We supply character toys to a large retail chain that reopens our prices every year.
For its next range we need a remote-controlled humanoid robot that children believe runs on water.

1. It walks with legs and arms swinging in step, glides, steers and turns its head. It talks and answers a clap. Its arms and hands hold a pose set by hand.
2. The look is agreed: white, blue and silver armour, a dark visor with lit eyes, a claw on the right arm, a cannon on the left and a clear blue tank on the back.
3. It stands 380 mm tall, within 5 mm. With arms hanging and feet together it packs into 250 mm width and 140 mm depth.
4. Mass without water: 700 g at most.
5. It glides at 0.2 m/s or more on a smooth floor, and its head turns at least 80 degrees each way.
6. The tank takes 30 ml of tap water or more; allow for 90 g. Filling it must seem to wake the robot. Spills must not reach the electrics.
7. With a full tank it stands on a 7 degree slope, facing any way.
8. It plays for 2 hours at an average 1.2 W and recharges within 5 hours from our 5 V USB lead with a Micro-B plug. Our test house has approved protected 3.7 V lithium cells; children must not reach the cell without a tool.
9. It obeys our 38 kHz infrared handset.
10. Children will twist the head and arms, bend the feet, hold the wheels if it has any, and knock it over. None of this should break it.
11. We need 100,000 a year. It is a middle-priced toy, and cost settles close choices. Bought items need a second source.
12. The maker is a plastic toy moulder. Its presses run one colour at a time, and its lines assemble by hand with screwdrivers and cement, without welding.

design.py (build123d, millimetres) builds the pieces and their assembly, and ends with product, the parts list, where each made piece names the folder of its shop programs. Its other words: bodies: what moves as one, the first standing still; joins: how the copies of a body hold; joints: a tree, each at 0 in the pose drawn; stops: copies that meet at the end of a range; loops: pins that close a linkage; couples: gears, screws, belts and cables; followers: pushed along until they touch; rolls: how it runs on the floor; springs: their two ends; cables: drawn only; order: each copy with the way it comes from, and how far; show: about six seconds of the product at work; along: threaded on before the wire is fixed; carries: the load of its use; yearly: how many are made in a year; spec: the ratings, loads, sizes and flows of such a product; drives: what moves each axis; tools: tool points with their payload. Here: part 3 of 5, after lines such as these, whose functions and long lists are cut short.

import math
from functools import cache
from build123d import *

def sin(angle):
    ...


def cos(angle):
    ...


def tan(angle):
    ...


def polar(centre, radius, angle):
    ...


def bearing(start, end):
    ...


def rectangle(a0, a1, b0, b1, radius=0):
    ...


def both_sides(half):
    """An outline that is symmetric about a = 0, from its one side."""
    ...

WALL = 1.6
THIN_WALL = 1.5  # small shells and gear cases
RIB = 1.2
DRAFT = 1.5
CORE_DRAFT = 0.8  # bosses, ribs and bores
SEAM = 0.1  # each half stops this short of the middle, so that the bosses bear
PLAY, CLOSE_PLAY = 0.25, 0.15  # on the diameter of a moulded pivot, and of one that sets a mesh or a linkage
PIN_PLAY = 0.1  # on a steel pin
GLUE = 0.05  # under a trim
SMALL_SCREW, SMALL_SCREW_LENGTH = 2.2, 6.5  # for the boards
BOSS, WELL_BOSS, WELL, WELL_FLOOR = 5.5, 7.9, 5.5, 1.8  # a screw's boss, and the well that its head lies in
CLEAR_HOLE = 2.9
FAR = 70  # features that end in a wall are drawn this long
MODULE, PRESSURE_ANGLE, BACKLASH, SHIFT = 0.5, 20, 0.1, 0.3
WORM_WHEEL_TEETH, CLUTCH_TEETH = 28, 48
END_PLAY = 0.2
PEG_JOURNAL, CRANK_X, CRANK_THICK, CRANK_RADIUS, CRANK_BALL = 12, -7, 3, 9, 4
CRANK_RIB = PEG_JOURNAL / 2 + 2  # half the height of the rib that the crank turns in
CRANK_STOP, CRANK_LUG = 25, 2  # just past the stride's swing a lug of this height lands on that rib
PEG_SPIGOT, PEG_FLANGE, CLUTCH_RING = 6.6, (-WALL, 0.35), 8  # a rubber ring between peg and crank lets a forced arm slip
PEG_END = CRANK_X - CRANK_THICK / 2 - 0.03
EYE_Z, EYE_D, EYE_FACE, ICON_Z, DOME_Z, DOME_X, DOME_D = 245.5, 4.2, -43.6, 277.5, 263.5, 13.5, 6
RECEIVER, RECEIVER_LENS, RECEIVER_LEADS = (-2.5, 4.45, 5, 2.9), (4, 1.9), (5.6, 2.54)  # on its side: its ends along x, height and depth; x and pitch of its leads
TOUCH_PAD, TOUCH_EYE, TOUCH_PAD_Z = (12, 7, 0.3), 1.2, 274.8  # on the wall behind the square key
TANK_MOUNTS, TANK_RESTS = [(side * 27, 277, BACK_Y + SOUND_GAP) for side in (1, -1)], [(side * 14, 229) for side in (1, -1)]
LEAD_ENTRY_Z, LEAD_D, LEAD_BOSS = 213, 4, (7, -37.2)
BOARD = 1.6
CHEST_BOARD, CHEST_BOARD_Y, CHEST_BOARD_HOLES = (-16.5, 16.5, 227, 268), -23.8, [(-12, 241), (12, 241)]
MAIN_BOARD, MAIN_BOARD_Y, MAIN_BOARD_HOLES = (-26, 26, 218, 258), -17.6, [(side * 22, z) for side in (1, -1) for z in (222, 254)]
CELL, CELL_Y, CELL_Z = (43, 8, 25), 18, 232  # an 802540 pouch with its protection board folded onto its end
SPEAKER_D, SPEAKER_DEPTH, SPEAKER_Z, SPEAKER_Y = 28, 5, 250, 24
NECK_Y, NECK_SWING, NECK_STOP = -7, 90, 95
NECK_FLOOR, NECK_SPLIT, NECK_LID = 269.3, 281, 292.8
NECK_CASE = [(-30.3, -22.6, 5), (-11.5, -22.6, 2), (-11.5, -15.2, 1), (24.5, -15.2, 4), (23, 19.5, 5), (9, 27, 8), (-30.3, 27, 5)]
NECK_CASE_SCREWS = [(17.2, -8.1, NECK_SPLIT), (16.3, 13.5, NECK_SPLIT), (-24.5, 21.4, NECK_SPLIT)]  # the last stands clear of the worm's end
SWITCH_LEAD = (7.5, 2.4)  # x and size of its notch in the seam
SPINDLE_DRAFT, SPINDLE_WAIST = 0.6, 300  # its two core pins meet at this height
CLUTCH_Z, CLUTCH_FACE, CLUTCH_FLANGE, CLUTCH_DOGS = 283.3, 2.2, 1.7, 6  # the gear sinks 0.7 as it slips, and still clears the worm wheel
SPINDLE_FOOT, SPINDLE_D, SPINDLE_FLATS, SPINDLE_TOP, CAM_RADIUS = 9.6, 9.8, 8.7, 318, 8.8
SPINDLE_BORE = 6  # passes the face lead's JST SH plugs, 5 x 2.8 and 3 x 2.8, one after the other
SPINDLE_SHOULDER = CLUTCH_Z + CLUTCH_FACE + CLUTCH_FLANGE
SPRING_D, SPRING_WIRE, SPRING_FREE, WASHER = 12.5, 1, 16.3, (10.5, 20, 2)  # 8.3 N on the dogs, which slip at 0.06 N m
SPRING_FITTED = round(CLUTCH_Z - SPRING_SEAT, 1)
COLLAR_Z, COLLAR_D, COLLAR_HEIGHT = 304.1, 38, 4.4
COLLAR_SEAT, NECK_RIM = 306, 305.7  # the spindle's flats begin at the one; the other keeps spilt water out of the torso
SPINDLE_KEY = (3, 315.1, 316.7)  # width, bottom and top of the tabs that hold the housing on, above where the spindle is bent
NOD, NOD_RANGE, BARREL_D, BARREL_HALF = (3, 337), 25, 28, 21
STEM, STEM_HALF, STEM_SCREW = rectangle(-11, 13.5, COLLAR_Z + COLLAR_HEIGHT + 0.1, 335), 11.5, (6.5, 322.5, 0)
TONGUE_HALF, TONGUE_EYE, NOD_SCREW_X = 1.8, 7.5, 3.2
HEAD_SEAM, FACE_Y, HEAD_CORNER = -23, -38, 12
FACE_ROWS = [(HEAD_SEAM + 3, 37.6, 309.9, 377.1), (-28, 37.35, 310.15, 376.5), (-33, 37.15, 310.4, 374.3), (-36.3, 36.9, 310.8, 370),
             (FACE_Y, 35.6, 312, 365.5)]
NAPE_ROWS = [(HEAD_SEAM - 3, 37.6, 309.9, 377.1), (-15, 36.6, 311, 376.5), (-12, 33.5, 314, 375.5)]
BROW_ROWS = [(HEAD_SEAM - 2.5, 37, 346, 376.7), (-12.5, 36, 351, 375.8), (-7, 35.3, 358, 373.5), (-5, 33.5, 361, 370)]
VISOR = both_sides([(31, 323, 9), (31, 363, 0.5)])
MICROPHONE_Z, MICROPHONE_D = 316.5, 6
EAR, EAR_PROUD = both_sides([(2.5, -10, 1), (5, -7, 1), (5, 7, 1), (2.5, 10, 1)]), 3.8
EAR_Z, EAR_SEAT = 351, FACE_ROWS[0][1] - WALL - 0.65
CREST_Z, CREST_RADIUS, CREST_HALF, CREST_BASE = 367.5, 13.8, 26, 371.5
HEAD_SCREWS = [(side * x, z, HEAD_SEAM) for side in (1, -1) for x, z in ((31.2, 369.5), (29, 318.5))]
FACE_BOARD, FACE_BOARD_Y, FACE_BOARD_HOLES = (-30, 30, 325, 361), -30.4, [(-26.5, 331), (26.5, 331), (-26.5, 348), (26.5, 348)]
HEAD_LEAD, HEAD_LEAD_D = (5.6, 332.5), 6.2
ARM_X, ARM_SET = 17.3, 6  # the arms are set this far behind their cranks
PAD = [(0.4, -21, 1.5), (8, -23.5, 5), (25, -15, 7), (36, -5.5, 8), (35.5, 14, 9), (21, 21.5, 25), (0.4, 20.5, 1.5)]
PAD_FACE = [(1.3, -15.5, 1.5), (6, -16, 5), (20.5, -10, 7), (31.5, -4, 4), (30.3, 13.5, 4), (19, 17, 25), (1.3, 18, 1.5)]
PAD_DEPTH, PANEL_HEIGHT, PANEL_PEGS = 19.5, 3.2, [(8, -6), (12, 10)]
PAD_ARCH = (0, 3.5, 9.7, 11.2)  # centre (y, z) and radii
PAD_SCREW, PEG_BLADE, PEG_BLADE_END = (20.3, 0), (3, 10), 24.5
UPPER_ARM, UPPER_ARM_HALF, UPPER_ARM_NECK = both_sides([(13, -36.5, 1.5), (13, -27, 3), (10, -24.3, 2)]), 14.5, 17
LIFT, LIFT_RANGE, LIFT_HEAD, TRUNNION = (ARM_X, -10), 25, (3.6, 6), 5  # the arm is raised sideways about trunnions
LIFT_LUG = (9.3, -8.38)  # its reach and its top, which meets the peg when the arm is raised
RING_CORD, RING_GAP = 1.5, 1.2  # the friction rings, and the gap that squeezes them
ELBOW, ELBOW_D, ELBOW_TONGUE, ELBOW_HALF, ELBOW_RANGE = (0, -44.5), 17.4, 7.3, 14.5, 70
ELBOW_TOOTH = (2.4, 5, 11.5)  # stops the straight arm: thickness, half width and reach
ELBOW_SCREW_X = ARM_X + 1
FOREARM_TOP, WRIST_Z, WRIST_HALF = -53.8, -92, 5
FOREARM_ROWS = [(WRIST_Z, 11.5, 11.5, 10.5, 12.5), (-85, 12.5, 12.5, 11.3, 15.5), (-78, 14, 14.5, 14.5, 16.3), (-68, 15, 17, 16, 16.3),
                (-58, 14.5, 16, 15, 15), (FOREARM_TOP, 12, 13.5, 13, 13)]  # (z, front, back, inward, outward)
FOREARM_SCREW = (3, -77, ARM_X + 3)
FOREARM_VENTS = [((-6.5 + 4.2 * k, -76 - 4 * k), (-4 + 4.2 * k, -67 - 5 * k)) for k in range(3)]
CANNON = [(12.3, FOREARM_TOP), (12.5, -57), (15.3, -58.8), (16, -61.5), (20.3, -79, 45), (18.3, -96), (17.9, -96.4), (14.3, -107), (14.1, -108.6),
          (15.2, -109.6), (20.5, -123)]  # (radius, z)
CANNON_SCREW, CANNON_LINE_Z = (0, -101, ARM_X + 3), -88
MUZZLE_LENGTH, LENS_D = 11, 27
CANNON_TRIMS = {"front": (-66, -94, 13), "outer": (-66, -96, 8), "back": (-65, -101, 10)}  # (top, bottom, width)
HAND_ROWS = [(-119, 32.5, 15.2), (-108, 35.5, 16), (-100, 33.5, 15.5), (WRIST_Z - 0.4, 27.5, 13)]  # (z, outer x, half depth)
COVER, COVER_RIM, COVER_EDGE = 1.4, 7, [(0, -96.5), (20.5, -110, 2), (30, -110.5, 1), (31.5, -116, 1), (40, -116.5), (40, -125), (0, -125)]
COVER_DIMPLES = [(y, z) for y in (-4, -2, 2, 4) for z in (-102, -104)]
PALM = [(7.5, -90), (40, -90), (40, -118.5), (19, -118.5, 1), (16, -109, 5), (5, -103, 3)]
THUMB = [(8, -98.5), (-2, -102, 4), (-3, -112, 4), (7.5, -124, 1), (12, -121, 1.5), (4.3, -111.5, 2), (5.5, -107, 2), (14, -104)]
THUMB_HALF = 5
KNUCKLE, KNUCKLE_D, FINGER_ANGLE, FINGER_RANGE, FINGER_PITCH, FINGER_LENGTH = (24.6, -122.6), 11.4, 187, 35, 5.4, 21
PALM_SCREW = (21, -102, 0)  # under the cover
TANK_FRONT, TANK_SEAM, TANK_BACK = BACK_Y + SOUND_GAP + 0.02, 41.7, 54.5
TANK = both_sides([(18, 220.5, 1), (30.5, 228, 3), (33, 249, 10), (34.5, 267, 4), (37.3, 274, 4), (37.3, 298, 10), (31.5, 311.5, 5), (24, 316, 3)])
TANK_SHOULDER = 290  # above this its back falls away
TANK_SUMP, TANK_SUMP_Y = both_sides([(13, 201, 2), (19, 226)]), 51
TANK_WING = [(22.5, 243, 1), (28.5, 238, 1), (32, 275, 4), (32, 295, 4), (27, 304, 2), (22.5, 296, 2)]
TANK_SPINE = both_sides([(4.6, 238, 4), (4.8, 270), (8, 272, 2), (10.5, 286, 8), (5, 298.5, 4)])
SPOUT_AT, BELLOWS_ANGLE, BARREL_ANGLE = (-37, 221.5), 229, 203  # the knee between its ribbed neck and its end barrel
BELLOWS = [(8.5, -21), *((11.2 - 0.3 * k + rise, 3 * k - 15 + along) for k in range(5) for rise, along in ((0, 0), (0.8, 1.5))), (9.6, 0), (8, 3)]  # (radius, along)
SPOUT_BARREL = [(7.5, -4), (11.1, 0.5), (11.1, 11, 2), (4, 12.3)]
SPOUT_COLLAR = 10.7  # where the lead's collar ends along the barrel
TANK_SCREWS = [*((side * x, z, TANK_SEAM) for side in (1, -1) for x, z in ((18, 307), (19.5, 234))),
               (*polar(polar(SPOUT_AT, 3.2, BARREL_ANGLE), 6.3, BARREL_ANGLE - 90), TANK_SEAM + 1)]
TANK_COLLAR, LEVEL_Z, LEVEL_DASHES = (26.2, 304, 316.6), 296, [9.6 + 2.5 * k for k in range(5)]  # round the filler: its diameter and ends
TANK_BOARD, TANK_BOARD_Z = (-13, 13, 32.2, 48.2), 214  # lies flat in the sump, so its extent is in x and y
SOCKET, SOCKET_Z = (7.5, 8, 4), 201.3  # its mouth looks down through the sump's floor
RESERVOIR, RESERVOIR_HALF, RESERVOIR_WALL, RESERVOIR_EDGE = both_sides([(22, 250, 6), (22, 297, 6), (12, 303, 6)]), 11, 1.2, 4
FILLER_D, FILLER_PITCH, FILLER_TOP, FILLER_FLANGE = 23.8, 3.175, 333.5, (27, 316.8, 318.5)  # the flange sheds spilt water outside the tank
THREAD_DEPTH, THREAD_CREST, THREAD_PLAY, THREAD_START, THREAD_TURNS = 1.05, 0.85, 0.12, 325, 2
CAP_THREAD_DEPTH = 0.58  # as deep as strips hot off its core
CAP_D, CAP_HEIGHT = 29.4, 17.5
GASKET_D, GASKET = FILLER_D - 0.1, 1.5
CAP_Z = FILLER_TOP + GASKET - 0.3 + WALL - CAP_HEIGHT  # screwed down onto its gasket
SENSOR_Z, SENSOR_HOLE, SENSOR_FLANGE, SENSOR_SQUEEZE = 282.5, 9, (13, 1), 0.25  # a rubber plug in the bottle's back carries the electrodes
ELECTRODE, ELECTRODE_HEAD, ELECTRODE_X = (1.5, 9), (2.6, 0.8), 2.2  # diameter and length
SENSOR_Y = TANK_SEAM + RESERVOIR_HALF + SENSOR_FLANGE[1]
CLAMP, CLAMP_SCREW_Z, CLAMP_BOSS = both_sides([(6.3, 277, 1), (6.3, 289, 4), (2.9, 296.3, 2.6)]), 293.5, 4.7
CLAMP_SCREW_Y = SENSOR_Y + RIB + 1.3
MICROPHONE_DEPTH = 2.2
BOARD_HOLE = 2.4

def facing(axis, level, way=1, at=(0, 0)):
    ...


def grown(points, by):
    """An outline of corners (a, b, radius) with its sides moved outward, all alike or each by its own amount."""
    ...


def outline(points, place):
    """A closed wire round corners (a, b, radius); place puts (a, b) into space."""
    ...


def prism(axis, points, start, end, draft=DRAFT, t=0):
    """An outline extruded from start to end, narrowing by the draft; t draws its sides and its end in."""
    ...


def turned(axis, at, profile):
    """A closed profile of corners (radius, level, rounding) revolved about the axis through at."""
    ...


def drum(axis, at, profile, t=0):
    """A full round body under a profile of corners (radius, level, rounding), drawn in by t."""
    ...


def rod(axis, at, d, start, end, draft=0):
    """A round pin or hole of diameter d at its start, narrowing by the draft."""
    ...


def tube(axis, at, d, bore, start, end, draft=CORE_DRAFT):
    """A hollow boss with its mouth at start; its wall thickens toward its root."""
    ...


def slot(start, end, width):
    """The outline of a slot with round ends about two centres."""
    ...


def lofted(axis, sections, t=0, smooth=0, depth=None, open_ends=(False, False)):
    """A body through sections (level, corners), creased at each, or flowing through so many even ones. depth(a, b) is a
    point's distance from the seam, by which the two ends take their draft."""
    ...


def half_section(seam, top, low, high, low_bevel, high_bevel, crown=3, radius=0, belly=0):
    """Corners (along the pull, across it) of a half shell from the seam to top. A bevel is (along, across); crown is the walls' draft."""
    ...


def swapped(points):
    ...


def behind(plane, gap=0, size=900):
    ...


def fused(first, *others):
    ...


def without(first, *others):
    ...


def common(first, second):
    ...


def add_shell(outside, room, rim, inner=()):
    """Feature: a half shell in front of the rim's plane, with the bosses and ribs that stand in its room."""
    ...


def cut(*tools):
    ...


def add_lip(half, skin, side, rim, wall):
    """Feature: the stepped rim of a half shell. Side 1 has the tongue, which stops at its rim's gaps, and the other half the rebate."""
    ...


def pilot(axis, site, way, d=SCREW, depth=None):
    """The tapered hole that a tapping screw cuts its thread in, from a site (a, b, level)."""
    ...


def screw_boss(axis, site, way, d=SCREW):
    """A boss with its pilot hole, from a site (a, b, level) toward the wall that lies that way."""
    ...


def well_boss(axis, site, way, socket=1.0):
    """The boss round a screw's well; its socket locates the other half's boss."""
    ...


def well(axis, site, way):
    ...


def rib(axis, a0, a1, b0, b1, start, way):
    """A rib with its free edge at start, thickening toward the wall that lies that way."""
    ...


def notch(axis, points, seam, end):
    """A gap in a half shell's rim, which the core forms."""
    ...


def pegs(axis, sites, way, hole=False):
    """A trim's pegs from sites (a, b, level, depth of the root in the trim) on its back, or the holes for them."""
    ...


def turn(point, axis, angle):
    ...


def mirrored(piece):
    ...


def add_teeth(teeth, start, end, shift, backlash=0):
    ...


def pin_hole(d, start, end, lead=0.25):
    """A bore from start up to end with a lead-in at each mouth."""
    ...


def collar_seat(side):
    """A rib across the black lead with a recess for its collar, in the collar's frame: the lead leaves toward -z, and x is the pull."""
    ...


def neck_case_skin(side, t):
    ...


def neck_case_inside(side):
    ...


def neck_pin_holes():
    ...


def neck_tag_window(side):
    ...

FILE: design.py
def make_neck_lid():
    face, (x, size), front = 1.1 - CAM_RADIUS * cos(NECK_STOP), SWITCH_LEAD, NECK_CASE[2][1]
    stops = [rib("Z", *sorted((way * 7.3, way * 9.7)), face, face + 5.5, CLUTCH_Z + CLUTCH_FACE + 0.4, 1) for way in (1, -1)]
    thrust = without(rod("Z", (0, 0), SPINDLE_D + 3.2, SPINDLE_SHOULDER + 0.05, NECK_LID, -CORE_DRAFT),  # open toward the reduction gear
                     prism("Z", rectangle(-9, 9, 3.6, 9), SPINDLE_SHOULDER - 1, NECK_LID + 1, CORE_DRAFT))
    with BuildPart() as part:
        add_shell(neck_case_skin(1, 0), neck_case_skin(1, THIN_WALL), facing("Z", NECK_SPLIT + SEAM, 1), [*neck_case_inside(1), *stops, thrust])
        add(rod("Z", (0, 0), SPINDLE_D + 3.4, NECK_LID - 0.5, NECK_LID + 4, DRAFT))
        cut(*neck_pin_holes(), rod("Z", (0, 0), SPINDLE_D + CLOSE_PLAY, SPINDLE_SHOULDER, 310, SPINDLE_DRAFT), neck_tag_window(1),
            notch("Z", rectangle(x - size / 2, x + size / 2, front - 2, front + 3), NECK_SPLIT, NECK_SPLIT + size),
            *(well("Z", site, 1) for site in NECK_CASE_SCREWS))
    return part.part


def clutch_dogs(level, reach, grow=0):
    """Ridges of V section round the spindle, standing on that level."""
    ridge = prism("X", [(-1.3 - grow, level - 0.3), (1.3 + grow, level - 0.3), (0, level + 0.7 + grow)], 5.4 - grow, reach, 0)
    return [ridge.rotate(Axis.Z, 360 * k / CLUTCH_DOGS) for k in range(CLUTCH_DOGS)]

def make_clutch_gear():
    with BuildPart() as part:
        add_teeth(CLUTCH_TEETH, 0, CLUTCH_FACE, -SHIFT, BACKLASH)
        add(clutch_dogs(CLUTCH_FACE, 6.8))
        cut(pin_hole(SPINDLE_FOOT + CLOSE_PLAY, 0, CLUTCH_FACE))
    return part.part


def spindle_shaft(grow=0):
    """The spindle above its shoulder: a journal, then two flats from the collar up."""
    shaft = rod("Z", (0, 0), SPINDLE_D + 2 * grow, SPINDLE_SHOULDER, SPINDLE_TOP + 3 * grow, SPINDLE_DRAFT)
    return without(shaft, *(prism("Z", rectangle(*sorted((way * (SPINDLE_FLATS / 2 + grow), way * 9)), -9, 9), COLLAR_SEAT - 3 * grow, SPINDLE_TOP + 1,
                                  -SPINDLE_DRAFT) for way in (1, -1)))


def spindle_window(way, grow=0):
    """The hole in one of the spindle's flats, or the tab that lies in it."""
    width, low, high = SPINDLE_KEY
    return prism("X", grown(rectangle(-width / 2, width / 2, low, high), grow), way * (SPINDLE_BORE / 2 + (-0.4 if grow else 0.2)), way * FAR, -CORE_DRAFT)


def clutch_notches():
    return clutch_dogs(CLUTCH_Z + CLUTCH_FACE, 7.3, 0.04)


def make_neck_spindle():
    seat, r = CLUTCH_Z + CLUTCH_FACE, SPINDLE_FOOT / 2
    tip = r - (seat - NECK_FLOOR) * tan(SPINDLE_DRAFT)
    with BuildPart() as part:
        add(drum("Z", (0, 0), [(tip - 0.3, NECK_FLOOR + 0.1), (tip, NECK_FLOOR + 0.4), (r, seat), (7, seat), (6.95, SPINDLE_SHOULDER)]))
        add([spindle_shaft(), prism("Z", both_sides([(0.9, -CAM_RADIUS, 0.8), (1.9, -6)]), seat, SPINDLE_SHOULDER)])
        cut(*clutch_notches(), *(spindle_window(way, 0.05) for way in (1, -1)),
            *(rod("Z", (0, 0), SPINDLE_BORE, SPINDLE_WAIST, end, -SPINDLE_DRAFT) for end in (NECK_FLOOR, SPINDLE_TOP + 1)))
    return part.part


def make_clutch_spring():
    with BuildPart() as part:
        add(tube("Z", (0, 0), SPRING_D, SPRING_D - 2 * SPRING_WIRE, 0, SPRING_FITTED, 0))
    return part.part


def make_collar():
    r, top, hub = COLLAR_D / 2, COLLAR_HEIGHT, COLLAR_SEAT - COLLAR_Z
    with BuildPart() as part:
        add(turned("Z", (0, 0), [(r, 0), (r - 0.3, top - 1.2, 2), (r - 6, top, 6), (1, top), (1, hub), (6, hub), (6.05, top - 1.5),
                                 (r - 6.2, top - 1.5, 4), (r - 1.6, top - 2.4, 0.8), (r - 1.5, 0)]))
        cut(Pos(0, 0, -COLLAR_Z) * spindle_shaft(0.05))
    return part.part


# ---------------------------------------------------------------- neck housing and head
def neck_housing_skin(side, t):
    r = BARREL_D / 2
    barrel = drum("X", NOD, [(r + 0.35, -3 * side), (r, side * (BARREL_HALF - 2.5)), (r - 2.5, side * BARREL_HALF), (7.5, side * BARREL_HALF),
                             (7, side * (BARREL_HALF - 0.7))], t)
    low, high, bottom, top = STEM[0][0], STEM[1][0], STEM[0][1], STEM[2][1]
    return fused(barrel, lofted("Z", [(z, half_section(0, side * STEM_HALF, low, high, (6, 6), (6, 6), 3, 6)) for z in (bottom, top)], t, 0, lambda x,
                                y: side * x))


def tongue_outline():
    """The blade on the back of the head, as (y, z); its edges are the nod's stops."""
    y, z = NOD
    return [(NAPE_ROWS[-1][0] - 1, z - TONGUE_EYE - 0.4), (y + TONGUE_EYE, z - TONGUE_EYE + 0.2, 7), (y + TONGUE_EYE, z + TONGUE_EYE - 0.2, 7),
            (NAPE_ROWS[-1][0] - 1, z + TONGUE_EYE + 0.4)]


def neck_housing(side):
    y, z = NOD
    pivot, floor = (y, z, NOD_SCREW_X), STEM[0][1]
    raised = lambda p: polar(NOD, math.dist(NOD, p), bearing(NOD, p) - NOD_RANGE)
    low, high = z - TONGUE_EYE - 0.33, z + TONGUE_EYE + 0.33
    mouth = [(y - 5, low), (y - 20, low - 0.35), (y - 20, z + 12), raised((y - 20, high + 0.35)), raised((y - 5, high))]
    brace = prism("X", [raised(p[:2]) for p in rectangle(y - 14, y - 4.5, high + 0.4, high + 2.6)], side * SEAM, side * FAR, -CORE_DRAFT)
    shoulder = side * (TONGUE_HALF + (1.2 if side < 0 else 0.03))
    inner = [*((screw_boss if side > 0 else well_boss)("X", site, side) for site in (pivot, STEM_SCREW)),
             rib("X", -12, 15, *SPINDLE_KEY[1:], side * SEAM, side), rib("X", -6.5, 6.5, floor + 1, floor + 2.4, side * SEAM, side), brace,
             tube("X", NOD, 11.6, 8.6, shoulder, side * FAR) if side > 0 else rod("X", NOD, 10.8, shoulder, -FAR, -CORE_DRAFT)]
    with BuildPart() as part:
        add_shell(neck_housing_skin(side, 0), fused(neck_housing_skin(side, THIN_WALL), notch("X", mouth, 0, side * 8)),
                  facing("X", side * SEAM, side), inner)
        cut(without(spindle_shaft(0.03), spindle_window(side)), *(well("X", site, -1) for site in (pivot, STEM_SCREW) if side < 0))
        add_lip(part.part, neck_housing_skin, side, facing("X", side * SEAM, side), THIN_WALL)
    return part.part


def make_neck_housing_left():
    return neck_housing(1)


def make_neck_housing_right():
    return neck_housing(-1)


def head_loft(rows, t, smooth, corner=HEAD_CORNER):
    return lofted("Y", [(y, both_sides([(half, bottom, corner), (half, top, 2)])) for y, half, bottom, top in rows], t, smooth)


def head_skin(side, t):
    return head_loft(FACE_ROWS, t, 10) if side < 0 else fused(head_loft(NAPE_ROWS, t, 7), head_loft(BROW_ROWS, t, 8, 3))


def crest_skin(t):
    r, half = CREST_RADIUS - t, CREST_HALF - 1.3 * t
    point = lambda x, z: (x, HEAD_SEAM, CREST_Z + z)
    section = Face(Wire([Edge.make_three_point_arc(point(-half, -0.5), point(0, -r), point(half, -0.5)),
                         *Wire.make_polygon([point(half, -0.5), point(half, 0), point(-half, 0), point(-half, -0.5)], close=False).edges()]))
    return Solid.revolve(section, 360, Axis(point(0, 0), (1, 0, 0)))


def head_inside(side):
    level = HEAD_SEAM + side * SEAM
    backing = [rib("Y", *sorted((way * (EAR_SEAT - 1.3), way * (EAR_SEAT - 1.3 - RIB))), EAR_Z - 5, EAR_Z + 5, level, side) for way in (1, -1)]
    return [*backing, *(rib("Y", x - 3, x + 3, CREST_BASE - 0.15 - RIB, CREST_BASE - 0.15, level, side) for x in (-15, 15))]


def head_gaps():
    return [common(crest_skin(-0.12), behind(facing("Z", CREST_BASE, -1))),
            *(prism("X", [(HEAD_SEAM + y, EAR_Z + z, r) for y, z, r in grown(EAR, 0.15)], way * 35, way * 45, 0) for way in (1, -1))]


def brow_lines():
    strips = [prism("Y", rectangle(x - 0.4, x + 0.4, VISOR[1][1] - 1, 380), HEAD_SEAM - SEAM, -45, -CORE_DRAFT)
              for x in (-VISOR[0][0] + 0.8, VISOR[0][0] - 0.8)]
    return without(Compound(strips), head_skin(-1, 0.3))


def make_head_front():
    inner = [*(screw_boss("Y", site, -1) for site in HEAD_SCREWS), *head_inside(-1),
             tube("Y", (0, MICROPHONE_Z), MICROPHONE_D + 2.4, MICROPHONE_D + 0.15, FACE_Y + WALL + 2.5, FACE_Y)]
    with BuildPart() as part:
        add_shell(head_skin(-1, 0), head_skin(-1, WALL), facing("Y", HEAD_SEAM - SEAM, -1), inner)
        cut(brow_lines())
        cut(*head_gaps(), prism("Y", grown(VISOR, 0.1), FACE_Y + WALL + 1.5, FACE_Y - 2, -1),
            rod("Y", (0, MICROPHONE_Z), 2.2, FACE_Y - 1, FACE_Y + 3))
        add_lip(part.part, head_skin, -1, facing("Y", HEAD_SEAM - SEAM, -1), WALL)
    return part.part


def nod_eye():
    return rod("X", NOD, WELL_BOSS + 0.3, -TONGUE_HALF - 0.6, FAR)


def make_head_back():
    inner = [*(well_boss("Y", site, 1) for site in HEAD_SCREWS), *head_inside(1),
             *(screw_boss("Y", (*at, FACE_BOARD_Y), 1, SMALL_SCREW) for at in FACE_BOARD_HOLES),
             rib("Y", -RIB / 2, RIB / 2, NOD[1] - 15, NOD[1] + 20, HEAD_SEAM + 4, 1)]
    root, tip = tongue_outline()[0][0], tongue_outline()[1][0]
    blade = common(prism("X", tongue_outline(), -5, 5, 0),
                   prism("Z", both_sides([(TONGUE_HALF + 0.14, root - 1), (TONGUE_HALF - 0.12, tip + 1)]), 320, 355, 0))
    with BuildPart() as part:
        add_shell(head_skin(1, 0), head_skin(1, WALL), facing("Y", HEAD_SEAM + SEAM, 1), inner)
        add(blade)
        cut(*head_gaps(), *(well("Y", site, 1) for site in HEAD_SCREWS), nod_eye(), rod("Y", HEAD_LEAD, HEAD_LEAD_D, -16, -10))
        add_lip(part.part, lambda _, t: head_skin(-1, t), 1, facing("Y", HEAD_SEAM + SEAM, 1), WALL)
    return part.part


def make_visor():
    inside = FACE_Y + WALL + GLUE
    with BuildPart() as part:
        add([prism("Y", VISOR, inside + 0.5, FACE_Y, 1), prism("Y", both_sides([(32.6, 321.6, 10), (32.6, 363.4, 0.5)]), inside + 1.1, inside, 2)])
        cut(prism("Y", grown(VISOR, -1.4), inside + 2, FACE_Y + THIN_WALL, 2))
    return part.part


def make_crest():
    with BuildPart() as part:
        add(crest_skin(0))
        cut(crest_skin(1.4), behind(facing("Z", CREST_BASE)))
    return part.part


def make_ear():
    """Its flange ends at z = 0, against the inside of the head."""
    height = WALL + 0.2 + EAR_PROUD
    with BuildPart() as part:
        add([prism("Z", grown(EAR, 1.2), -1.2, 0), lofted("Z", [(-1, EAR), (height - 1, grown(EAR, -0.2)), (height, grown(EAR, -1))])])
        cut(prism("Z", grown(EAR, -1.4), -2, height - 1.5))
    return part.part


# ---------------------------------------------------------------- shoulder: side -1 is the front half, 1 the back
def pad_skin(side, t, studs=True):
    blend = lambda f: [tuple(a + f * (b - a) for a, b in zip(p, q)) for p, q in zip(PAD, PAD_FACE)]
    pad = lofted("Y", [(-3 * side, blend(-0.12)), (side * 9, blend(0.3)), (side * 15.5, blend(0.62)), (side * PAD_DEPTH, blend(1))], t, 8)
    if t > 1 or not studs:
        return pad
    stud = lofted("Y", [(-2 * side, [(4, 19), (29, 17), (22, 23), (17, 23.1)]), (side * 10, [(5, 18.6), (27, 16.8), (22, 19.6), (17, 19.8)])], t)
    return fused(pad, stud, drum("X", (0, 3.5), [(9.6, 33), (9.3, 36.3), (8, 37.1), (0.5, 37.5)], t))


def pad_arch(side):
    """Half of the dark gap that arches over the round stud."""
    y, z, inner, outer = PAD_ARCH
    ring = turned("X", (y, z), [(inner, 33), (outer, 33), (outer + 0.6, FAR), (inner, FAR)])
    return without(common(ring, prism("X", rectangle(*sorted((-side, side * 20)), z - 2, z + 20), 30, FAR + 1, 0)), pad_skin(side, 0.35, False))


@cache
def pad(side):
    site, socket = (*PAD_SCREW, side * PEG_BLADE[0] / 2), side * (LIFT_HEAD[1] + (RING_GAP if side > 0 else 0.03))
    inner = [tube("Y", LIFT, TRUNNION + 3, TRUNNION + PLAY, socket, side * FAR),
             well_boss("Y", site, 1, 0) if side > 0 else screw_boss("Y", site, -1)]
    (x, z), half, past_blade, past_arm = PAD_SCREW, RIB / 2, side * (PEG_BLADE[0] / 2 + 0.3), side * (LIFT_HEAD[1] + 1.6)
    inner += [*(rib("Y", *ends, z - half, z + half, past_blade, side) for ends in ((1, x - 2), (x + 2, 40))),
              rib("Y", 1, LIFT[0] - 3.2, LIFT[1] - half, LIFT[1] + half, past_arm, side),
              rib("Y", x - 1.5 - half, x - 1.5 + half, LIFT[1] + 3, z - 1.7, past_arm, side)]
    neck = rod("Z", (ARM_X, 0), UPPER_ARM_NECK + 0.1, LIFT[1] + 1, -32)
    mouth = [turn((LIFT[0], 0, LIFT[1]), (0, -1, 0), angle) * neck for angle in (0, LIFT_RANGE / 2, LIFT_RANGE + 3)]
    with BuildPart() as part:
        add_shell(pad_skin(side, 0), fused(pad_skin(side, THIN_WALL), *mouth), facing("Y", side * SEAM, side), inner)
        cut(pad_arch(side), notch("Y", rectangle(-2, 4, -PEG_BLADE[1] / 2 - 0.15, PEG_BLADE[1] / 2 + 0.15), 0, side * (PEG_BLADE[0] / 2 + 0.2)),
            *pegs("Y", [(*at, side * PAD_DEPTH) for at in PANEL_PEGS], -side, True), *([well("Y", site, 1)] if side > 0 else []))
        add_lip(part.part, lambda way, t: pad_skin(way, t, False), side, facing("Y", side * SEAM, side), THIN_WALL)
    return part.part


def panel_skin(side, t):
    edge, base = grown(PAD_FACE, -1), PAD_DEPTH + GLUE
    centre = (15, 3)
    shrunk = lambda f: [(centre[0] + f * (x - centre[0]), centre[1] + f * (z - centre[1]), f * r) for x, z, r in edge]
    return lofted("Y", [(side * (base + h * PANEL_HEIGHT), shrunk(f)) for h, f in ((-0.3, 1.01), (0.35, 0.97), (0.7, 0.72), (0.93, 0.38), (1, 0.15))],
                  t, 10)


def panel(side):
    with BuildPart() as part:
        add(panel_skin(side, 0))
        cut(behind(facing("Y", side * (PAD_DEPTH + GLUE), side)))
        add(pegs("Y", [(*at, side * PAD_DEPTH, 1) for at in PANEL_PEGS], -side))
        if side > 0:
            cut(rod("Y", PAD_SCREW, WELL, PAD_DEPTH - 1, FAR, -CORE_DRAFT))
    return part.part


def peg_hole():
    return rod("Y", PAD_SCREW, CLEAR_HOLE, -PEG_BLADE[0] / 2 - 0.4, FAR)


def make_shoulder_peg():
    """A spigot that turns in the crank, a flange that presses the ring, and the blade that the shoulder is screwed to."""
    (thick, wide), (back, face), end = PEG_BLADE, PEG_FLANGE, PEG_END
    seat = back - RING_GAP + END_PLAY
    with BuildPart() as part:
        add(drum("X", (0, 0), [(PEG_SPIGOT / 2 - 0.4, end), (PEG_SPIGOT / 2 - 0.05, end + 0.4), (PEG_SPIGOT / 2, seat), (CLUTCH_RING / 2, seat),
                               (CLUTCH_RING / 2, back), (PEG_JOURNAL / 2, back), (PEG_JOURNAL / 2, face)]))
        add(prism("X", rectangle(-thick / 2 - 0.17, thick / 2 + 0.17, -wide / 2, wide / 2), 0, PEG_BLADE_END, 0.5))
        cut(pilot("X", (0, 0, end), 1, depth=8.6), peg_hole())
    return part.part


def make_crank():
    """A journal, and the fork that the rocker's ball lies in. A lug on each prong stops it on the torso's rib while a forced arm slips."""
    back, face, reach = CRANK_X - CRANK_THICK / 2, CRANK_X + CRANK_THICK / 2, (CRANK_BALL + CLOSE_PLAY) / 2
    tip = -CRANK_RADIUS - 5
    fork = both_sides([(reach + 1.4, tip - 1), (reach, tip + 1), (reach, 2.4 - CRANK_RADIUS, 2)])
    landing = lambda y: -(CRANK_RIB + y * sin(CRANK_STOP + CORE_DRAFT)) / cos(CRANK_STOP + CORE_DRAFT)
    lug = [*((y, landing(y)) for y in (reach + 0.5, reach + 3.1)), (reach + 3.1, tip + 0.4), (reach + 0.5, tip + 0.4)]
    with BuildPart() as part:
        add([prism("X", both_sides([(5.5, tip, 1.5), (8.2, 7.6, 7)]), back, face), rod("X", (0, 0), PEG_JOURNAL, face - 0.5, PEG_FLANGE[0] - RING_GAP)])
        add([prism("X", [(way * y, z, 0.6) for y, z in lug], face, face + CRANK_LUG) for way in (1, -1)])
        cut(prism("X", fork, back - 1, face + 1, 0), rod("X", (0, 0), PEG_SPIGOT + PIN_PLAY, back - 1, 0))
    return part.part


# ---------------------------------------------------------------- upper arm and forearms: side 1 is the outer half
def arm_rim(side, seam=SEAM):
    return facing("X", ARM_X + side * seam, side)


def upper_arm_skin(side, t):
    x, top = lambda out: ARM_X + side * out, LIFT[1] - 4.2
    block = lofted("X", [(x(-3), grown(UPPER_ARM, 0.3)), (x(UPPER_ARM_HALF - 3), UPPER_ARM), (x(UPPER_ARM_HALF), grown(UPPER_ARM, -2))], t)
    block = without(block, drum("X", ELBOW, [(ELBOW_D / 2 + 0.7, x(ELBOW_TONGUE - 0.02)), (ELBOW_D / 2 + 1.2, x(30))], -t))
    tongue = prism("X", both_sides([(ELBOW_D / 2, ELBOW[1] - ELBOW_D / 2, 8.2), (ELBOW_D / 2, -32)]), x(-3.2), x(ELBOW_TONGUE), 1, t)
    return fused(block, tongue,
                 drum("Z", (ARM_X, 0), [(UPPER_ARM_NECK / 2, -29), (UPPER_ARM_NECK / 2, top - 2), (5.7, top - 0.1), (1, top + 0.1)],
                      t).rotate(Axis((ARM_X, 0, 0), (0, 0, 1)), 90 + 90 * side))


def upper_arm(side):
    x, (thick, half), (tooth, wide, reach) = lambda out: ARM_X + side * out, LIFT_HEAD, ELBOW_TOOTH
    hole = (BOSS if side > 0 else WELL_BOSS) + 0.2 + PLAY
    with BuildPart() as part:
        add_shell(upper_arm_skin(side, 0), upper_arm_skin(side, THIN_WALL), arm_rim(side, GLUE / 2),
                  [tube("X", (0, -29.5), 4.6, 2.5, x(GLUE / 2), x(FAR)) if side > 0 else rod("X", (0, -29.5), 2.35, x(-2.5), x(FAR), -0.6)])
        add([prism("X", rectangle(-half, half, LIFT[1] - 5.3, LIFT[1] + 3.5), x(GLUE / 2), x(thick), CORE_DRAFT),
             without(rod("Y", LIFT, TRUNNION, -half - 5, half + 5), behind(arm_rim(side, GLUE / 2)))])
        add(prism("X", rectangle(-tooth / 2, tooth / 2, ELBOW[1] - reach, ELBOW[1] - ELBOW_D / 2 + 0.7, 0.4), x(GLUE / 2), x(wide), CORE_DRAFT))
        if side > 0:
            tip, top = LIFT_LUG
            add(lofted("X", [(x(thick - 0.5), rectangle(-4.6, 4.6, top - 6.5, top + 0.08)), (x(tip), rectangle(-3, 3, top - 2.2, top))]))
        cut(rod("X", ELBOW, hole, x(3), x(10)),
            notch("X", rectangle(1.6 - half, half - 1.6, LIFT[1] - 8, LIFT[1] + 1.6), ARM_X, x(thick - THIN_WALL)))
    return part.part


def make_upper_arm_outer():
    return upper_arm(1)


def make_upper_arm_inner():
    return upper_arm(-1)


def elbow_cheek(side, t):
    x = lambda out: ARM_X + side * out
    cheek = prism("X", both_sides([(ELBOW_D / 2 + 0.2, FOREARM_TOP - 5), (ELBOW_D / 2 + 0.2, ELBOW[1] + ELBOW_D / 2 + 0.2, 8.7)]), x(-3.3),
                  x(ELBOW_HALF - 2.2), 1, t)
    return [cheek, drum("X", ELBOW, [(7.9, x(5)), (7.7, x(ELBOW_HALF - 1)), (6.7, x(ELBOW_HALF)), (4.6, x(ELBOW_HALF)), (4.1, x(ELBOW_HALF - 0.6))],
                        t)]


def forearm_loft(side, t):
    sections = [(z, half_section(ARM_X, ARM_X + side * widths[side > 0], -front, back, (5, 5), (5, 5))) for z, front, back, *widths in FOREARM_ROWS]
    return lofted("Z", sections, t, 14, lambda x, y: side * (x - ARM_X))


def forearm_skin(side, t):
    return fused(forearm_loft(side, t), *elbow_cheek(side, t))


def cannon_body(side, t):
    barrel = drum("Z", (ARM_X, 0), [(CANNON[0][0], FOREARM_TOP + 3), *(p for p in CANNON[1:-1] if not t or p[1] != -96.4), (22.9, -129)], t)
    ends = prism("X", rectangle(-30, 30, CANNON[-1][1] - 3 * t - 0.04, FOREARM_TOP), ARM_X - side * 3, ARM_X + side * 30, CORE_DRAFT, t)
    return common(barrel.rotate(Axis((ARM_X, 0, 0), (0, 0, 1)), 90 + 90 * side), ends)


def cannon_skin(side, t):
    return fused(cannon_body(side, t), *elbow_cheek(side, t))


def add_forearm(skin, side, screw):
    """Feature: a forearm half with its side of the elbow: the post, the ribs behind its two stops, and the seat of the friction ring."""
    x = lambda out: ARM_X + side * out
    pivot = (*ELBOW, ELBOW_SCREW_X)
    fittings = [(screw_boss if side > 0 else well_boss)("X", site, side) for site in (pivot, screw)]
    if side < 0:
        fittings.append(rod("X", ELBOW, 10.8, x(ELBOW_TONGUE + RING_GAP), x(FAR), -CORE_DRAFT))
    tooth, wide, _ = ELBOW_TOOTH
    fittings += [rib("X", -8, -tooth / 2 - 0.05, FOREARM_TOP - 1.8, FOREARM_TOP - 0.2, x(SEAM), side),
                 rib("X", -9, -7.4, FOREARM_TOP - 7, FOREARM_TOP - 0.5, x(SEAM), side)]
    window = notch("X", rectangle(0, 8.4, FOREARM_TOP - 3, FOREARM_TOP + 1), ARM_X, x(wide + 0.4))
    gap = notch("X", rectangle(-12, 12, FOREARM_TOP + 0.02, -30), ARM_X, x(ELBOW_TONGUE + (0.03 if side > 0 else 0.3)))
    add_shell(skin(side, 0), fused(skin(side, THIN_WALL), gap, window), arm_rim(side), fittings)
    if side < 0:
        cut(well("X", pivot, -1), well("X", screw, -1))


def forearm(side):
    with BuildPart() as part:
        add_forearm(forearm_skin, side, FOREARM_SCREW)
        cut(notch("X", rectangle(-WRIST_HALF - 0.2, WRIST_HALF + 0.2, WRIST_Z - 2, WRIST_Z + 3), ARM_X, ARM_X + side * (WRIST_HALF + 0.1)))
        if side > 0:
            cut(without(Compound([prism("X", slot(*vent, 1.6), 40, ARM_X + 9, 0) for vent in FOREARM_VENTS]), forearm_loft(1, 0.5)))
        add_lip(part.part, forearm_skin, side, arm_rim(side), THIN_WALL)
    return part.part


def trim_frame(name):
    """Turns a trim from the cannon's outer side to where it sits."""
    return turn((ARM_X, 0, 0), (0, 0, 1), {"outer": 0, "back": 90, "front": -90}[name])


def trim_outline(name, grow=0):
    top, bottom, width = CANNON_TRIMS[name]
    return grown(slot((0, top - width / 2), (0, bottom + width / 2), width), grow)


def trim_seat(name):
    """The level of the flat back of a trim, inside the cannon's wall."""
    return ARM_X + {"front": 15.2, "outer": 15.4, "back": 13.2}[name]


def cannon_line(side):
    """The groove round the barrel."""
    z = CANNON_LINE_Z
    return turned("Z", (ARM_X, 0), [(18.9, z - 0.25), (22, z - 0.6), (22, z + 0.6), (18.9, z + 0.25)]).rotate(Axis((ARM_X, 0, 0), (0, 0, 1)), 90 + 90 * side)


def cannon(side):
    windows = [trim_frame(name) * prism("X", trim_outline(name, 0.06), ARM_X + 10, ARM_X + 30, 0) for name in CANNON_TRIMS]
    with BuildPart() as part:
        add_forearm(cannon_skin, side, CANNON_SCREW)
        cut(*windows, cannon_line(side))
        add_lip(part.part, cannon_skin, side, arm_rim(side), THIN_WALL)
    return part.part


def make_cannon_outer():
    return cannon(1)


def make_cannon_inner():
    return cannon(-1)


def trim_crown(t):
    return drum("Z", (ARM_X, 0), [(15.8, -56), (21.6, -79, 45), (17.6, -104)], t).rotate(Axis((ARM_X, 0, 0), (0, 0, 1)), 180)


def cannon_trim(name):
    """A hollow plug for a window in the cannon, drawn on its outer side."""
    top, bottom, _ = CANNON_TRIMS[name]
    with BuildPart() as part:
        add(common(prism("X", trim_outline(name), trim_seat(name), ARM_X + 30, CORE_DRAFT), trim_crown(0)))
        cut(common(prism("X", trim_outline(name, -1.3), trim_seat(name) - 1, ARM_X + 30, CORE_DRAFT), trim_crown(1.4)))
        if name == "back":
            ribs = Compound([prism("X", rectangle(-2.8, 2.8, z - 0.5, z + 0.5), 45, ARM_X + 14, 0) for z in range(bottom + 6, top - 4, 2)])
            cut(without(ribs, trim_crown(0.4)))
    return part.part


def make_cannon_front_trim():
    return cannon_trim("front")


def make_cannon_outer_trim():
    return cannon_trim("outer")


def make_cannon_back_trim():
    return cannon_trim("back")


def make_muzzle():
    """Its shoulder on z = 0 meets the cannon's mouth; the spigot behind it is cemented inside."""
    r, length = CANNON[-1][0], MUZZLE_LENGTH
    inside = r - THIN_WALL / cos(21.6) - 0.05
    with BuildPart() as part:
        add(turned("Z", (0, 0), [(r, 0), (r - 0.2, length, 0.6), (r - 1.7, length, 0.5), (r - 2, THIN_WALL + 1), (LENS_D / 2 + 0.5, THIN_WALL + 1),
                                 (LENS_D / 2 + 0.45, 0), (0, 0), (0, -1.4), (inside - 0.55, -1.4), (inside, 0)]))
    return part.part


def make_muzzle_lens():
    r = LENS_D / 2
    with BuildPart() as part:
        add(turned("Z", (0, 0), [(r, 0), (r - 0.2, 8, 5), (6, 12.5, 14), (0, 12.5), (0, 11.1), (5.6, 11.1, 12.6), (r - 1.6, 7.2, 3.6), (r - 1.4, 0)]))
    return part.part


# ---------------------------------------------------------------- claw
def hand_loft(t):
    sections = [(z, half_section(COVER_RIM - 4, top, -half, half, (6, 6), (6, 6), 2, 5, 0.8)) for z, top, half in HAND_ROWS]
    return lofted("Z", sections, t, 7, lambda x, y: x - COVER_RIM, (True, True))


def hand_cover():
    with BuildPart() as part:
        add_shell(hand_loft(0), hand_loft(COVER), facing("X", COVER_RIM))
        cut(prism("Y", COVER_EDGE, -30, 30, 0), *(palm_body(side, -GLUE) for side in (1, -1)))
        cut(without(Compound([rod("X", at, 1.2, 30, 40) for at in COVER_DIMPLES]), hand_loft(0.35)))
    return part.part


def palm_body(side, t):
    rows = [(z, swapped(half_section(0, side * (half - COVER - 0.9), 3, top - COVER + 0.45 - 0.5 * (z > -105), (3, 3), (6.2, 6), 5, 4)))
            for z, top, half in HAND_ROWS]
    return lofted("Z", rows, t, 7, lambda x, y: side * y)


def palm_skin(side, t):
    palm = common(palm_body(side, t), prism("Y", PALM, -3.2 * side, side * 20, 1, t))
    inside = 2 * FINGER_PITCH
    knuckle = drum("Y", KNUCKLE,
                   [(KNUCKLE_D / 2 + 0.3, -3.4 * side), (KNUCKLE_D / 2, side * (inside + 3.6)), (4.2, side * (inside + 3.8)),
                    (3.6, side * (inside + 6), 2.2)], t)
    return fused(palm, knuckle, prism("Y", THUMB, -3.6 * side, side * THUMB_HALF, 2, t))


def palm(side):
    inside = 2 * FINGER_PITCH + (0.03 if side > 0 else 1.2)
    x, z = KNUCKLE
    gap = notch("Y", rectangle(x - 7.5, x + 12, z - 9, PALM[2][1] + 0.05), 0, side * inside)
    wrist = [prism("Y", rectangle(ARM_X - half, ARM_X + half, low, high), side * SEAM, side * half, CORE_DRAFT)
             for half, low, high in ((WRIST_HALF, WRIST_Z - 1.4, WRIST_Z + 2.6), (WRIST_HALF + 1.6, WRIST_Z + 1.85, WRIST_Z + 3.3))]
    with BuildPart() as part:
        add_shell(palm_skin(side, 0), fused(palm_skin(side, 1.3), gap), facing("Y", side * SEAM, side),
                  [(well_boss if side > 0 else screw_boss)("Y", PALM_SCREW, side),
                   rod("Y", KNUCKLE, 8.2, side * (inside + 0.01), side * FAR, -CORE_DRAFT)])
        add(wrist)
        cut(rod("Y", KNUCKLE, 4.15, 0, side * (2 * FINGER_PITCH + 4)),
            notch("Y", rectangle(ARM_X - 3.5, ARM_X + 3.5, WRIST_Z - 3, WRIST_Z + 2), 0, side * 3.5),
            *([well("Y", PALM_SCREW, 1)] if side > 0 else []))
    return part.part


def finger_skin(t):
    """Four fingers side by side, along +x from the knuckle, their backs toward +z."""
    rows = [(-1.5, -5.6, FINGER_LENGTH, 0.35), (3, -5, FINGER_LENGTH - 1, 0.2), (6.5, -4, FINGER_LENGTH - 8, -0.4), (8.8, -2, 8, -1.1)]
    finger = lofted("Z", [(z, rectangle(heel, tip, -FINGER_PITCH / 2 - swell, FINGER_PITCH / 2 + swell, 1.8)) for z, heel, tip, swell in rows], t)
    return fused(*(Pos(0, (k - 1.5) * (FINGER_PITCH - 0.25)) * finger for k in range(4)))


def make_fingers():
    with BuildPart() as part:
        add_shell(finger_skin(0), finger_skin(1.2), Plane.XY)
        for way in (1, -1):
            face = way * 2 * FINGER_PITCH
            add(drum("Y", (0, 0), [(3.4, face - way * 1.5), (3.6, face - way * 0.15), (2, face), (2, face + way * 3.3), (1.6, face + way * 3.7)]))
    return part.part


def make_left_shoulder_front():
    return pad(-1)


def make_right_shoulder_front():
    return mirrored(pad(-1))


def make_left_front_panel():
    return panel(-1)


def make_right_front_panel():
    return mirrored(panel(-1))


def make_left_shoulder_back():
    return pad(1)


def make_right_shoulder_back():
    return mirrored(pad(1))


def make_left_back_panel():
    return panel(1)


def make_right_back_panel():
    return mirrored(panel(1))


def make_forearm_outer():
    return mirrored(forearm(1))


def make_forearm_inner():
    return mirrored(forearm(-1))


def make_palm_front():
    return mirrored(palm(-1))


def make_palm_back():
    return mirrored(palm(1))


def make_hand_cover():
    return mirrored(hand_cover())


# ---------------------------------------------------------------- tank: side -1 is the half against the back, 1 the outer half
def spout_frame(angle):
    return Location(Plane((SPOUT_AT[0], TANK_SEAM, SPOUT_AT[1]), x_dir=(0, 1, 0), z_dir=(cos(angle), 0, sin(angle))))


BARREL_COLLAR = spout_frame(BARREL_ANGLE) * Location(facing("Z", SPOUT_COLLAR, -1))

def tank_skin(side, t):
    face = TANK_BACK if side > 0 else TANK_FRONT
    sloped = lambda by, drop: grown([(x, z - drop * (side > 0 and z > TANK_SHOULDER), r) for x, z, r in TANK], by)
    body = lofted("Y", [(TANK_SEAM - 3 * side, sloped(0.1, -0.4)), (face - side * 5.5, sloped(-0.4, 2)), (face, sloped(-3.6, 4))], t)
    sump = prism("Y", TANK_SUMP, TANK_SEAM - 3.2 * side, TANK_SUMP_Y if side > 0 else TANK_FRONT + 0.6, 3, t)
    bellows = BELLOWS if t < 1 else [*BELLOWS[:2], *BELLOWS[-2:]]
    spout = [spout_frame(angle) * drum("Z", (0, 0), profile, t).rotate(Axis.Z, 90 + 90 * side)
             for angle, profile in ((BELLOWS_ANGLE, bellows), (BARREL_ANGLE, SPOUT_BARREL))]
    d, *ends = TANK_COLLAR
    filler = drum("Z", (0, TANK_SEAM), [(d / 2, z) for z in ends], t).rotate(Axis((0, TANK_SEAM, 0), (0, 0, 1)), -90 * side)
    raised = [prism("Y", shape, TANK_BACK - 6, TANK_BACK + 3.2, 7, t)
              for shape in (grown(TANK_SPINE, 0.8), *([(way * x, z, r) for x, z, r in grown(TANK_WING, 0.8)] for way in (1, -1)))]
    return fused(body, sump, *spout, filler, *(raised if side > 0 else []))


def thread_ridges(crest, root, start, halves):
    """Half turns of a right-hand thread round z, which passes +x at start."""
    corners = [(radius, way * (THREAD_CREST / 2 + abs(radius - crest) * tan(30)))
               for way, radius in ((-1, root), (-1, crest + 0.03), (1, crest - 0.03), (1, root))]
    half = Solid.sweep(Face(outline(corners, lambda radius, z: Vector(radius, 0, z))), Wire([Edge.make_helix(FILLER_PITCH, FILLER_PITCH / 2, crest)]),
                       is_frenet=True)
    return [Pos(0, 0, start + k * FILLER_PITCH / 2) * Rot(0, 0, 180 * k) * half for k in halves]


def sump_fittings(side):
    """The slotted ribs that hold the tank's board, and the seat of the charge socket."""
    (length, _, depth), edge = SOCKET, TANK_BOARD[2 + (side > 0)]
    top = SOCKET_Z + length + GLUE
    way_in = prism("Y", rectangle(-15, 15, TANK_BOARD_Z - 0.1, TANK_BOARD_Z + BOARD + 0.1), edge - side * 4, edge + side * 0.15, 1)
    return [*(without(rib("Y", x - RIB / 2, x + RIB / 2, TANK_BOARD_Z - 2, TANK_BOARD_Z + BOARD + 2, edge - side * 2.5, side), way_in) for x in (-11, 11)),
            rib("Y", -1.5, 1.5, top, top + RIB, TANK_SEAM + side * SEAM, side),
            rib("Y", -0.8, 0.8, SOCKET_Z + 1, top + 0.5, TANK_SEAM + side * (depth / 2 + GLUE), side)]


def tank_mouth():
    """The hole round the bottle's neck."""
    return rod("Z", (0, TANK_SEAM), FILLER_D - 2 * THREAD_DEPTH + 0.6, TANK_COLLAR[2] - THIN_WALL - 0.5, FILLER_TOP)


def tank(side):
    floor, (_, width, depth) = RESERVOIR[0][1], SOCKET
    mounts = [(x, z, TANK_FRONT) for x, z, _ in TANK_MOUNTS]
    inner = [BARREL_COLLAR * collar_seat(side), *sump_fittings(side),
             *(rib("Y", *sorted((way * 8, way * 40)), floor - RIB, floor, TANK_SEAM + side * SEAM, side) for way in (1, -1)),
             *(rib("Y", x - RIB / 2, x + RIB / 2, floor + 8, floor + 40, TANK_SEAM + side * RESERVOIR_HALF, side) for x in (-15, 15)),
             *(rod("Y", site, WELL_BOSS + 0.6, TANK_SEAM, TANK_SEAM + side * FAR, -CORE_DRAFT) for site in mounts)]
    holes = [spout_frame(BARREL_ANGLE) * rod("Z", (0, 0), LEAD_D - 0.1, SPOUT_COLLAR - 0.5, 15),
             tank_mouth(),
             notch("Y", rectangle(-width / 2 - 0.1, width / 2 + 0.1, SOCKET_Z - 2, SOCKET_Z + 2), TANK_SEAM, TANK_SEAM + side * (depth / 2 + 0.1))]
    if side > 0:
        inner += [*(well_boss("Y", site, 1) for site in TANK_SCREWS), rod("Y", (0, CLAMP_SCREW_Z), 6.6, SENSOR_Y + RIB, FAR, -CORE_DRAFT)]
        louvres = [prism("Y", slot((way * 24.5, z + 3), (way * 30, z), 1.4), TANK_BACK + 5, TANK_BACK + 2.7, 0) for way in (1, -1)
                   for z in (284, 288, 292)]
        dashes = [prism("Y", rectangle(way * x - 0.75, way * x + 0.75, LEVEL_Z - 0.4, LEVEL_Z + 0.4), TANK_BACK + 0.5, TANK_BACK - 0.3, 5)
                  for way in (1, -1) for x in LEVEL_DASHES]
        holes += [*louvres, *dashes, *(well("Y", site, 1) for site in TANK_SCREWS),
                  drum("Y", (0, CLAMP_SCREW_Z), [(BOARD_HOLE / 2, SENSOR_Y), (BOARD_HOLE / 2, CLAMP_SCREW_Y), (2.3, CLAMP_SCREW_Y), (2.5, FAR)]),
                  *(rod("Y", site, WELL + 0.25, TANK_SEAM - 1, TANK_SEAM + FAR, -CORE_DRAFT) for site in mounts)]
    else:
        inner += [screw_boss("Y", site, -1) for site in TANK_SCREWS]
        holes += [well("Y", site, 1) for site in mounts]
    with BuildPart() as part:
        add_shell(tank_skin(side, 0), tank_skin(side, THIN_WALL), facing("Y", TANK_SEAM, side), inner)
        cut(*holes)
    return part.part


def make_tank_front():
    return tank(-1)


def make_tank_back():
    return tank(1)


def reservoir_skin(t, top=FILLER_TOP):
    """A flask with a dimple for the boss of the sensor's clamp; outside, its neck has the flange and the thread."""
    halves = [prism("Y", RESERVOIR, TANK_SEAM, TANK_SEAM + side * RESERVOIR_HALF, DRAFT, t) for side in (1, -1)]
    halves = [half.fillet(RESERVOIR_EDGE - t, half.faces().sort_by(Axis.Y)[end].edges()) for half, end in zip(halves, (-1, 0))]
    (d, low, high), r, back = FILLER_FLANGE, FILLER_D / 2 - THREAD_DEPTH - t, TANK_SEAM + RESERVOIR_HALF
    flange = [] if t else [(r, low), (d / 2, low + 0.1), (d / 2, high - 0.4), (r, high)]
    neck = drum("Z", (0, TANK_SEAM), [(r, RESERVOIR[2][1] - RESERVOIR_EDGE - 1), *flange, (r, top)]).rotate(Axis((0, TANK_SEAM, 0), (0, 0, 1)), 45)
    thread = [] if t else thread_ridges(FILLER_D / 2, r - 0.2, THREAD_START, range(2 * THREAD_TURNS))
    dimple = drum("Y", (0, CLAMP_SCREW_Z), [(3.2, SENSOR_Y - CLAMP_BOSS - 0.6, 1), (4.2, back + 2)], -t)
    return without(fused(*halves, neck, *(Pos(0, TANK_SEAM) * ridge for ridge in thread)), dimple)


def make_reservoir():
    with BuildPart() as part:
        add(reservoir_skin(0))
        cut(reservoir_skin(RESERVOIR_WALL, FILLER_TOP + 1), rod("Y", (0, SENSOR_Z), SENSOR_HOLE, TANK_SEAM, FAR))
    return part.part


def make_sensor_plug():
    """Its flange's outer face lies on z = 0; it is squeezed in the bottle's wall and round both electrodes."""
    (d, thick), r = SENSOR_FLANGE, SENSOR_HOLE / 2 + SENSOR_SQUEEZE
    inside = thick + RESERVOIR_WALL + 0.1
    with BuildPart() as part:
        add(drum("Z", (0, 0), [(d / 2, 0), (d / 2 - 0.05, thick), (r, thick), (r, inside), (r + 0.35, inside + 0.35), (r - 0.8, inside + 2.2)]))
        cut(*(rod("Z", (x, 0), ELECTRODE[0] - 0.25, -1, FAR) for x in (-ELECTRODE_X, ELECTRODE_X)))
    return part.part


def make_sensor_clamp():
    """A fork on the sensor plug's flange, with the boss for the screw in the tank's back."""
    site = (0, CLAMP_SCREW_Z, SENSOR_Y + RIB)
    with BuildPart() as part:
        add([prism("Y", CLAMP, SENSOR_Y + RIB, SENSOR_Y), rod("Y", site, 4.9, SENSOR_Y + 0.5, SENSOR_Y - CLAMP_BOSS, CORE_DRAFT)])
        cut(prism("Y", rectangle(-4, 4, 270, SENSOR_Z + 2.6, 1.5), SENSOR_Y - 1, SENSOR_Y + 2), pilot("Y", site, -1, SMALL_SCREW, 7))
    return part.part


def make_filler_cap():
    bore, land = FILLER_D / 2 + THREAD_PLAY, CAP_HEIGHT - WALL  # the land presses the gasket onto the neck's rim
    flanks = THREAD_CREST + (CAP_THREAD_DEPTH - THREAD_PLAY) * tan(30) + 0.06  # its ridge bears under the neck's
    with BuildPart() as part:
        add(turned("Z", (0, 0), [(bore + 0.2, 0), (CAP_D / 2, 0), (CAP_D / 2 - 0.4, CAP_HEIGHT, 2), (0, CAP_HEIGHT), (0, land + 0.3),
                                 (8.2, land + 0.3), (8.7, land), (bore - 0.14, land), (bore - 0.06, 12.8), (bore + 0.08, 3)]))
        add(thread_ridges(bore - CAP_THREAD_DEPTH, bore + 0.25, THREAD_START - CAP_Z - flanks, range(-1, 2 * THREAD_TURNS - 1)))
        with PolarLocations(CAP_D / 2 + 0.9, 16, start_angle=11.25):
            add(rod("Z", (0, 0), 3, 2, CAP_HEIGHT + 1, -DRAFT), mode=Mode.SUBTRACT)
    return part.part


def make_cap_gasket():
    with BuildPart() as part:
        add(rod("Z", (0, 0), GASKET_D, 0, GASKET))
    return part.part


def make_electrode():
    """A headed pin; the wire is soldered to its head, which bears on z = 0."""
    (d, length), (head, height) = ELECTRODE, ELECTRODE_HEAD
    with BuildPart() as part:
        add(drum("Z", (0, 0), [(d / 2 - 0.2, -length), (d / 2, 0.3 - length), (d / 2, 0), (head / 2, 0), (head / 2, height, 0.3)]))
    return part.part


def make_touch_pad():
    """A plate with an eye for its wire."""
    length, width, thick = TOUCH_PAD
    with BuildPart() as part:
        with BuildSketch():
            RectangleRounded(length, width, 1)
            with Locations((length / 2 - 2, 0)):
                Circle(TOUCH_EYE / 2, mode=Mode.SUBTRACT)
        extrude(amount=thick)
    return part.part


# ---------------------------------------------------------------- boards and bought electrics
def board_centre(extent):
    return (extent[0] + extent[1]) / 2, (extent[2] + extent[3]) / 2


def on_board(extent, at, way):
    """Where a place (x, z) lies on a board whose parts face that way along y."""
    x, z = board_centre(extent)
    return -way * (at[0] - x), at[1] - z


def board_place(extent, level, way):
    x, z = board_centre(extent)
    return Location(Plane((x, level, z), x_dir=(-way, 0, 0), z_dir=(0, way, 0)))


def bare_board(extent, holes, way):
    with BuildPart() as part:
        with BuildSketch():
            RectangleRounded(extent[1] - extent[0], extent[3] - extent[2], 1)
        extrude(amount=BOARD)
        for at in holes:
            cut(rod("Z", on_board(extent, at, way), BOARD_HOLE, -1, BOARD + 1))
    return part.part


def make_main_board():
    return bare_board(MAIN_BOARD, MAIN_BOARD_HOLES, 1)


def make_chest_board():
    return bare_board(CHEST_BOARD, CHEST_BOARD_HOLES, -1)


def make_face_board():
    return bare_board(FACE_BOARD, FACE_BOARD_HOLES, -1)


def make_tank_board():
    return bare_board(TANK_BOARD, [], 1)


def make_receiver():
    """It stands off the chest board on its three leads, so that its lens fills the hole in the chest strip."""
    (x0, x1, height, depth), (lens, dome), (bend, pitch) = RECEIVER, RECEIVER_LENS, RECEIVER_LEADS
    front, board = EYE_FACE + dome, CHEST_BOARD_Y - BOARD
    leg = [(x1 - 0.5, front + depth - 1), (bend + 0.2, front + depth - 1), (bend + 0.2, board), (bend - 0.2, board), (bend - 0.2, front + depth - 0.6),
           (x1 - 0.5, front + depth - 0.6)]
    with BuildPart() as part:
        add([prism("Y", rectangle(x0, x1, EYE_Z - height / 2, EYE_Z + height / 2), front, front + depth, 0),
             drum("Y", (0, EYE_Z), [(lens / 2, front + 0.5), (lens / 2, EYE_FACE, 1.7)])])
        add([prism("Z", leg, z - 0.25, z + 0.25, 0) for z in (EYE_Z - pitch, EYE_Z, EYE_Z + pitch)])
    return part.part


def make_cell():
    width, depth, height = CELL
    with BuildPart() as part:
        Box(width, height, depth, align=(Align.CENTER, Align.CENTER, Align.MIN))
        fillet(part.edges().filter_by(Axis.X), 2)
    return part.part


def make_speaker():
    """Its rim lies on z = 0, with the cone sunk behind it and the magnet toward +z."""
    r = SPEAKER_D / 2
    with BuildPart() as part:
        add(turned("Z", (0, 0), [(r, 0), (r, 2), (r - 2, 2), (7.5, 3), (7.5, SPEAKER_DEPTH), (0, SPEAKER_DEPTH), (0, 0.8), (5, 1.4), (r - 1.8, 0.4),
                                 (r - 1.8, 0)]))
    return part.part


def make_microphone():
    with BuildPart() as part:
        add(rod("Z", (0, 0), MICROPHONE_D, 0, MICROPHONE_DEPTH))
    return part.part


def make_charge_socket():
    """A potted USB Micro-B receptacle; its mouth of 6.9 x 1.85 lies on z = 0."""
    length, width, height = SOCKET
    with BuildPart() as part:
        Box(width, height, length, align=(Align.CENTER, Align.CENTER, Align.MIN))
        cut(prism("Z", both_sides([(2.7, -0.92), (3.45, -0.2), (3.45, 0.93)]), -1, 5, 0))
        add(prism("Z", rectangle(-2.5, 2.5, -0.1, 0.5), 5.5, 1, 0))
    return part.part
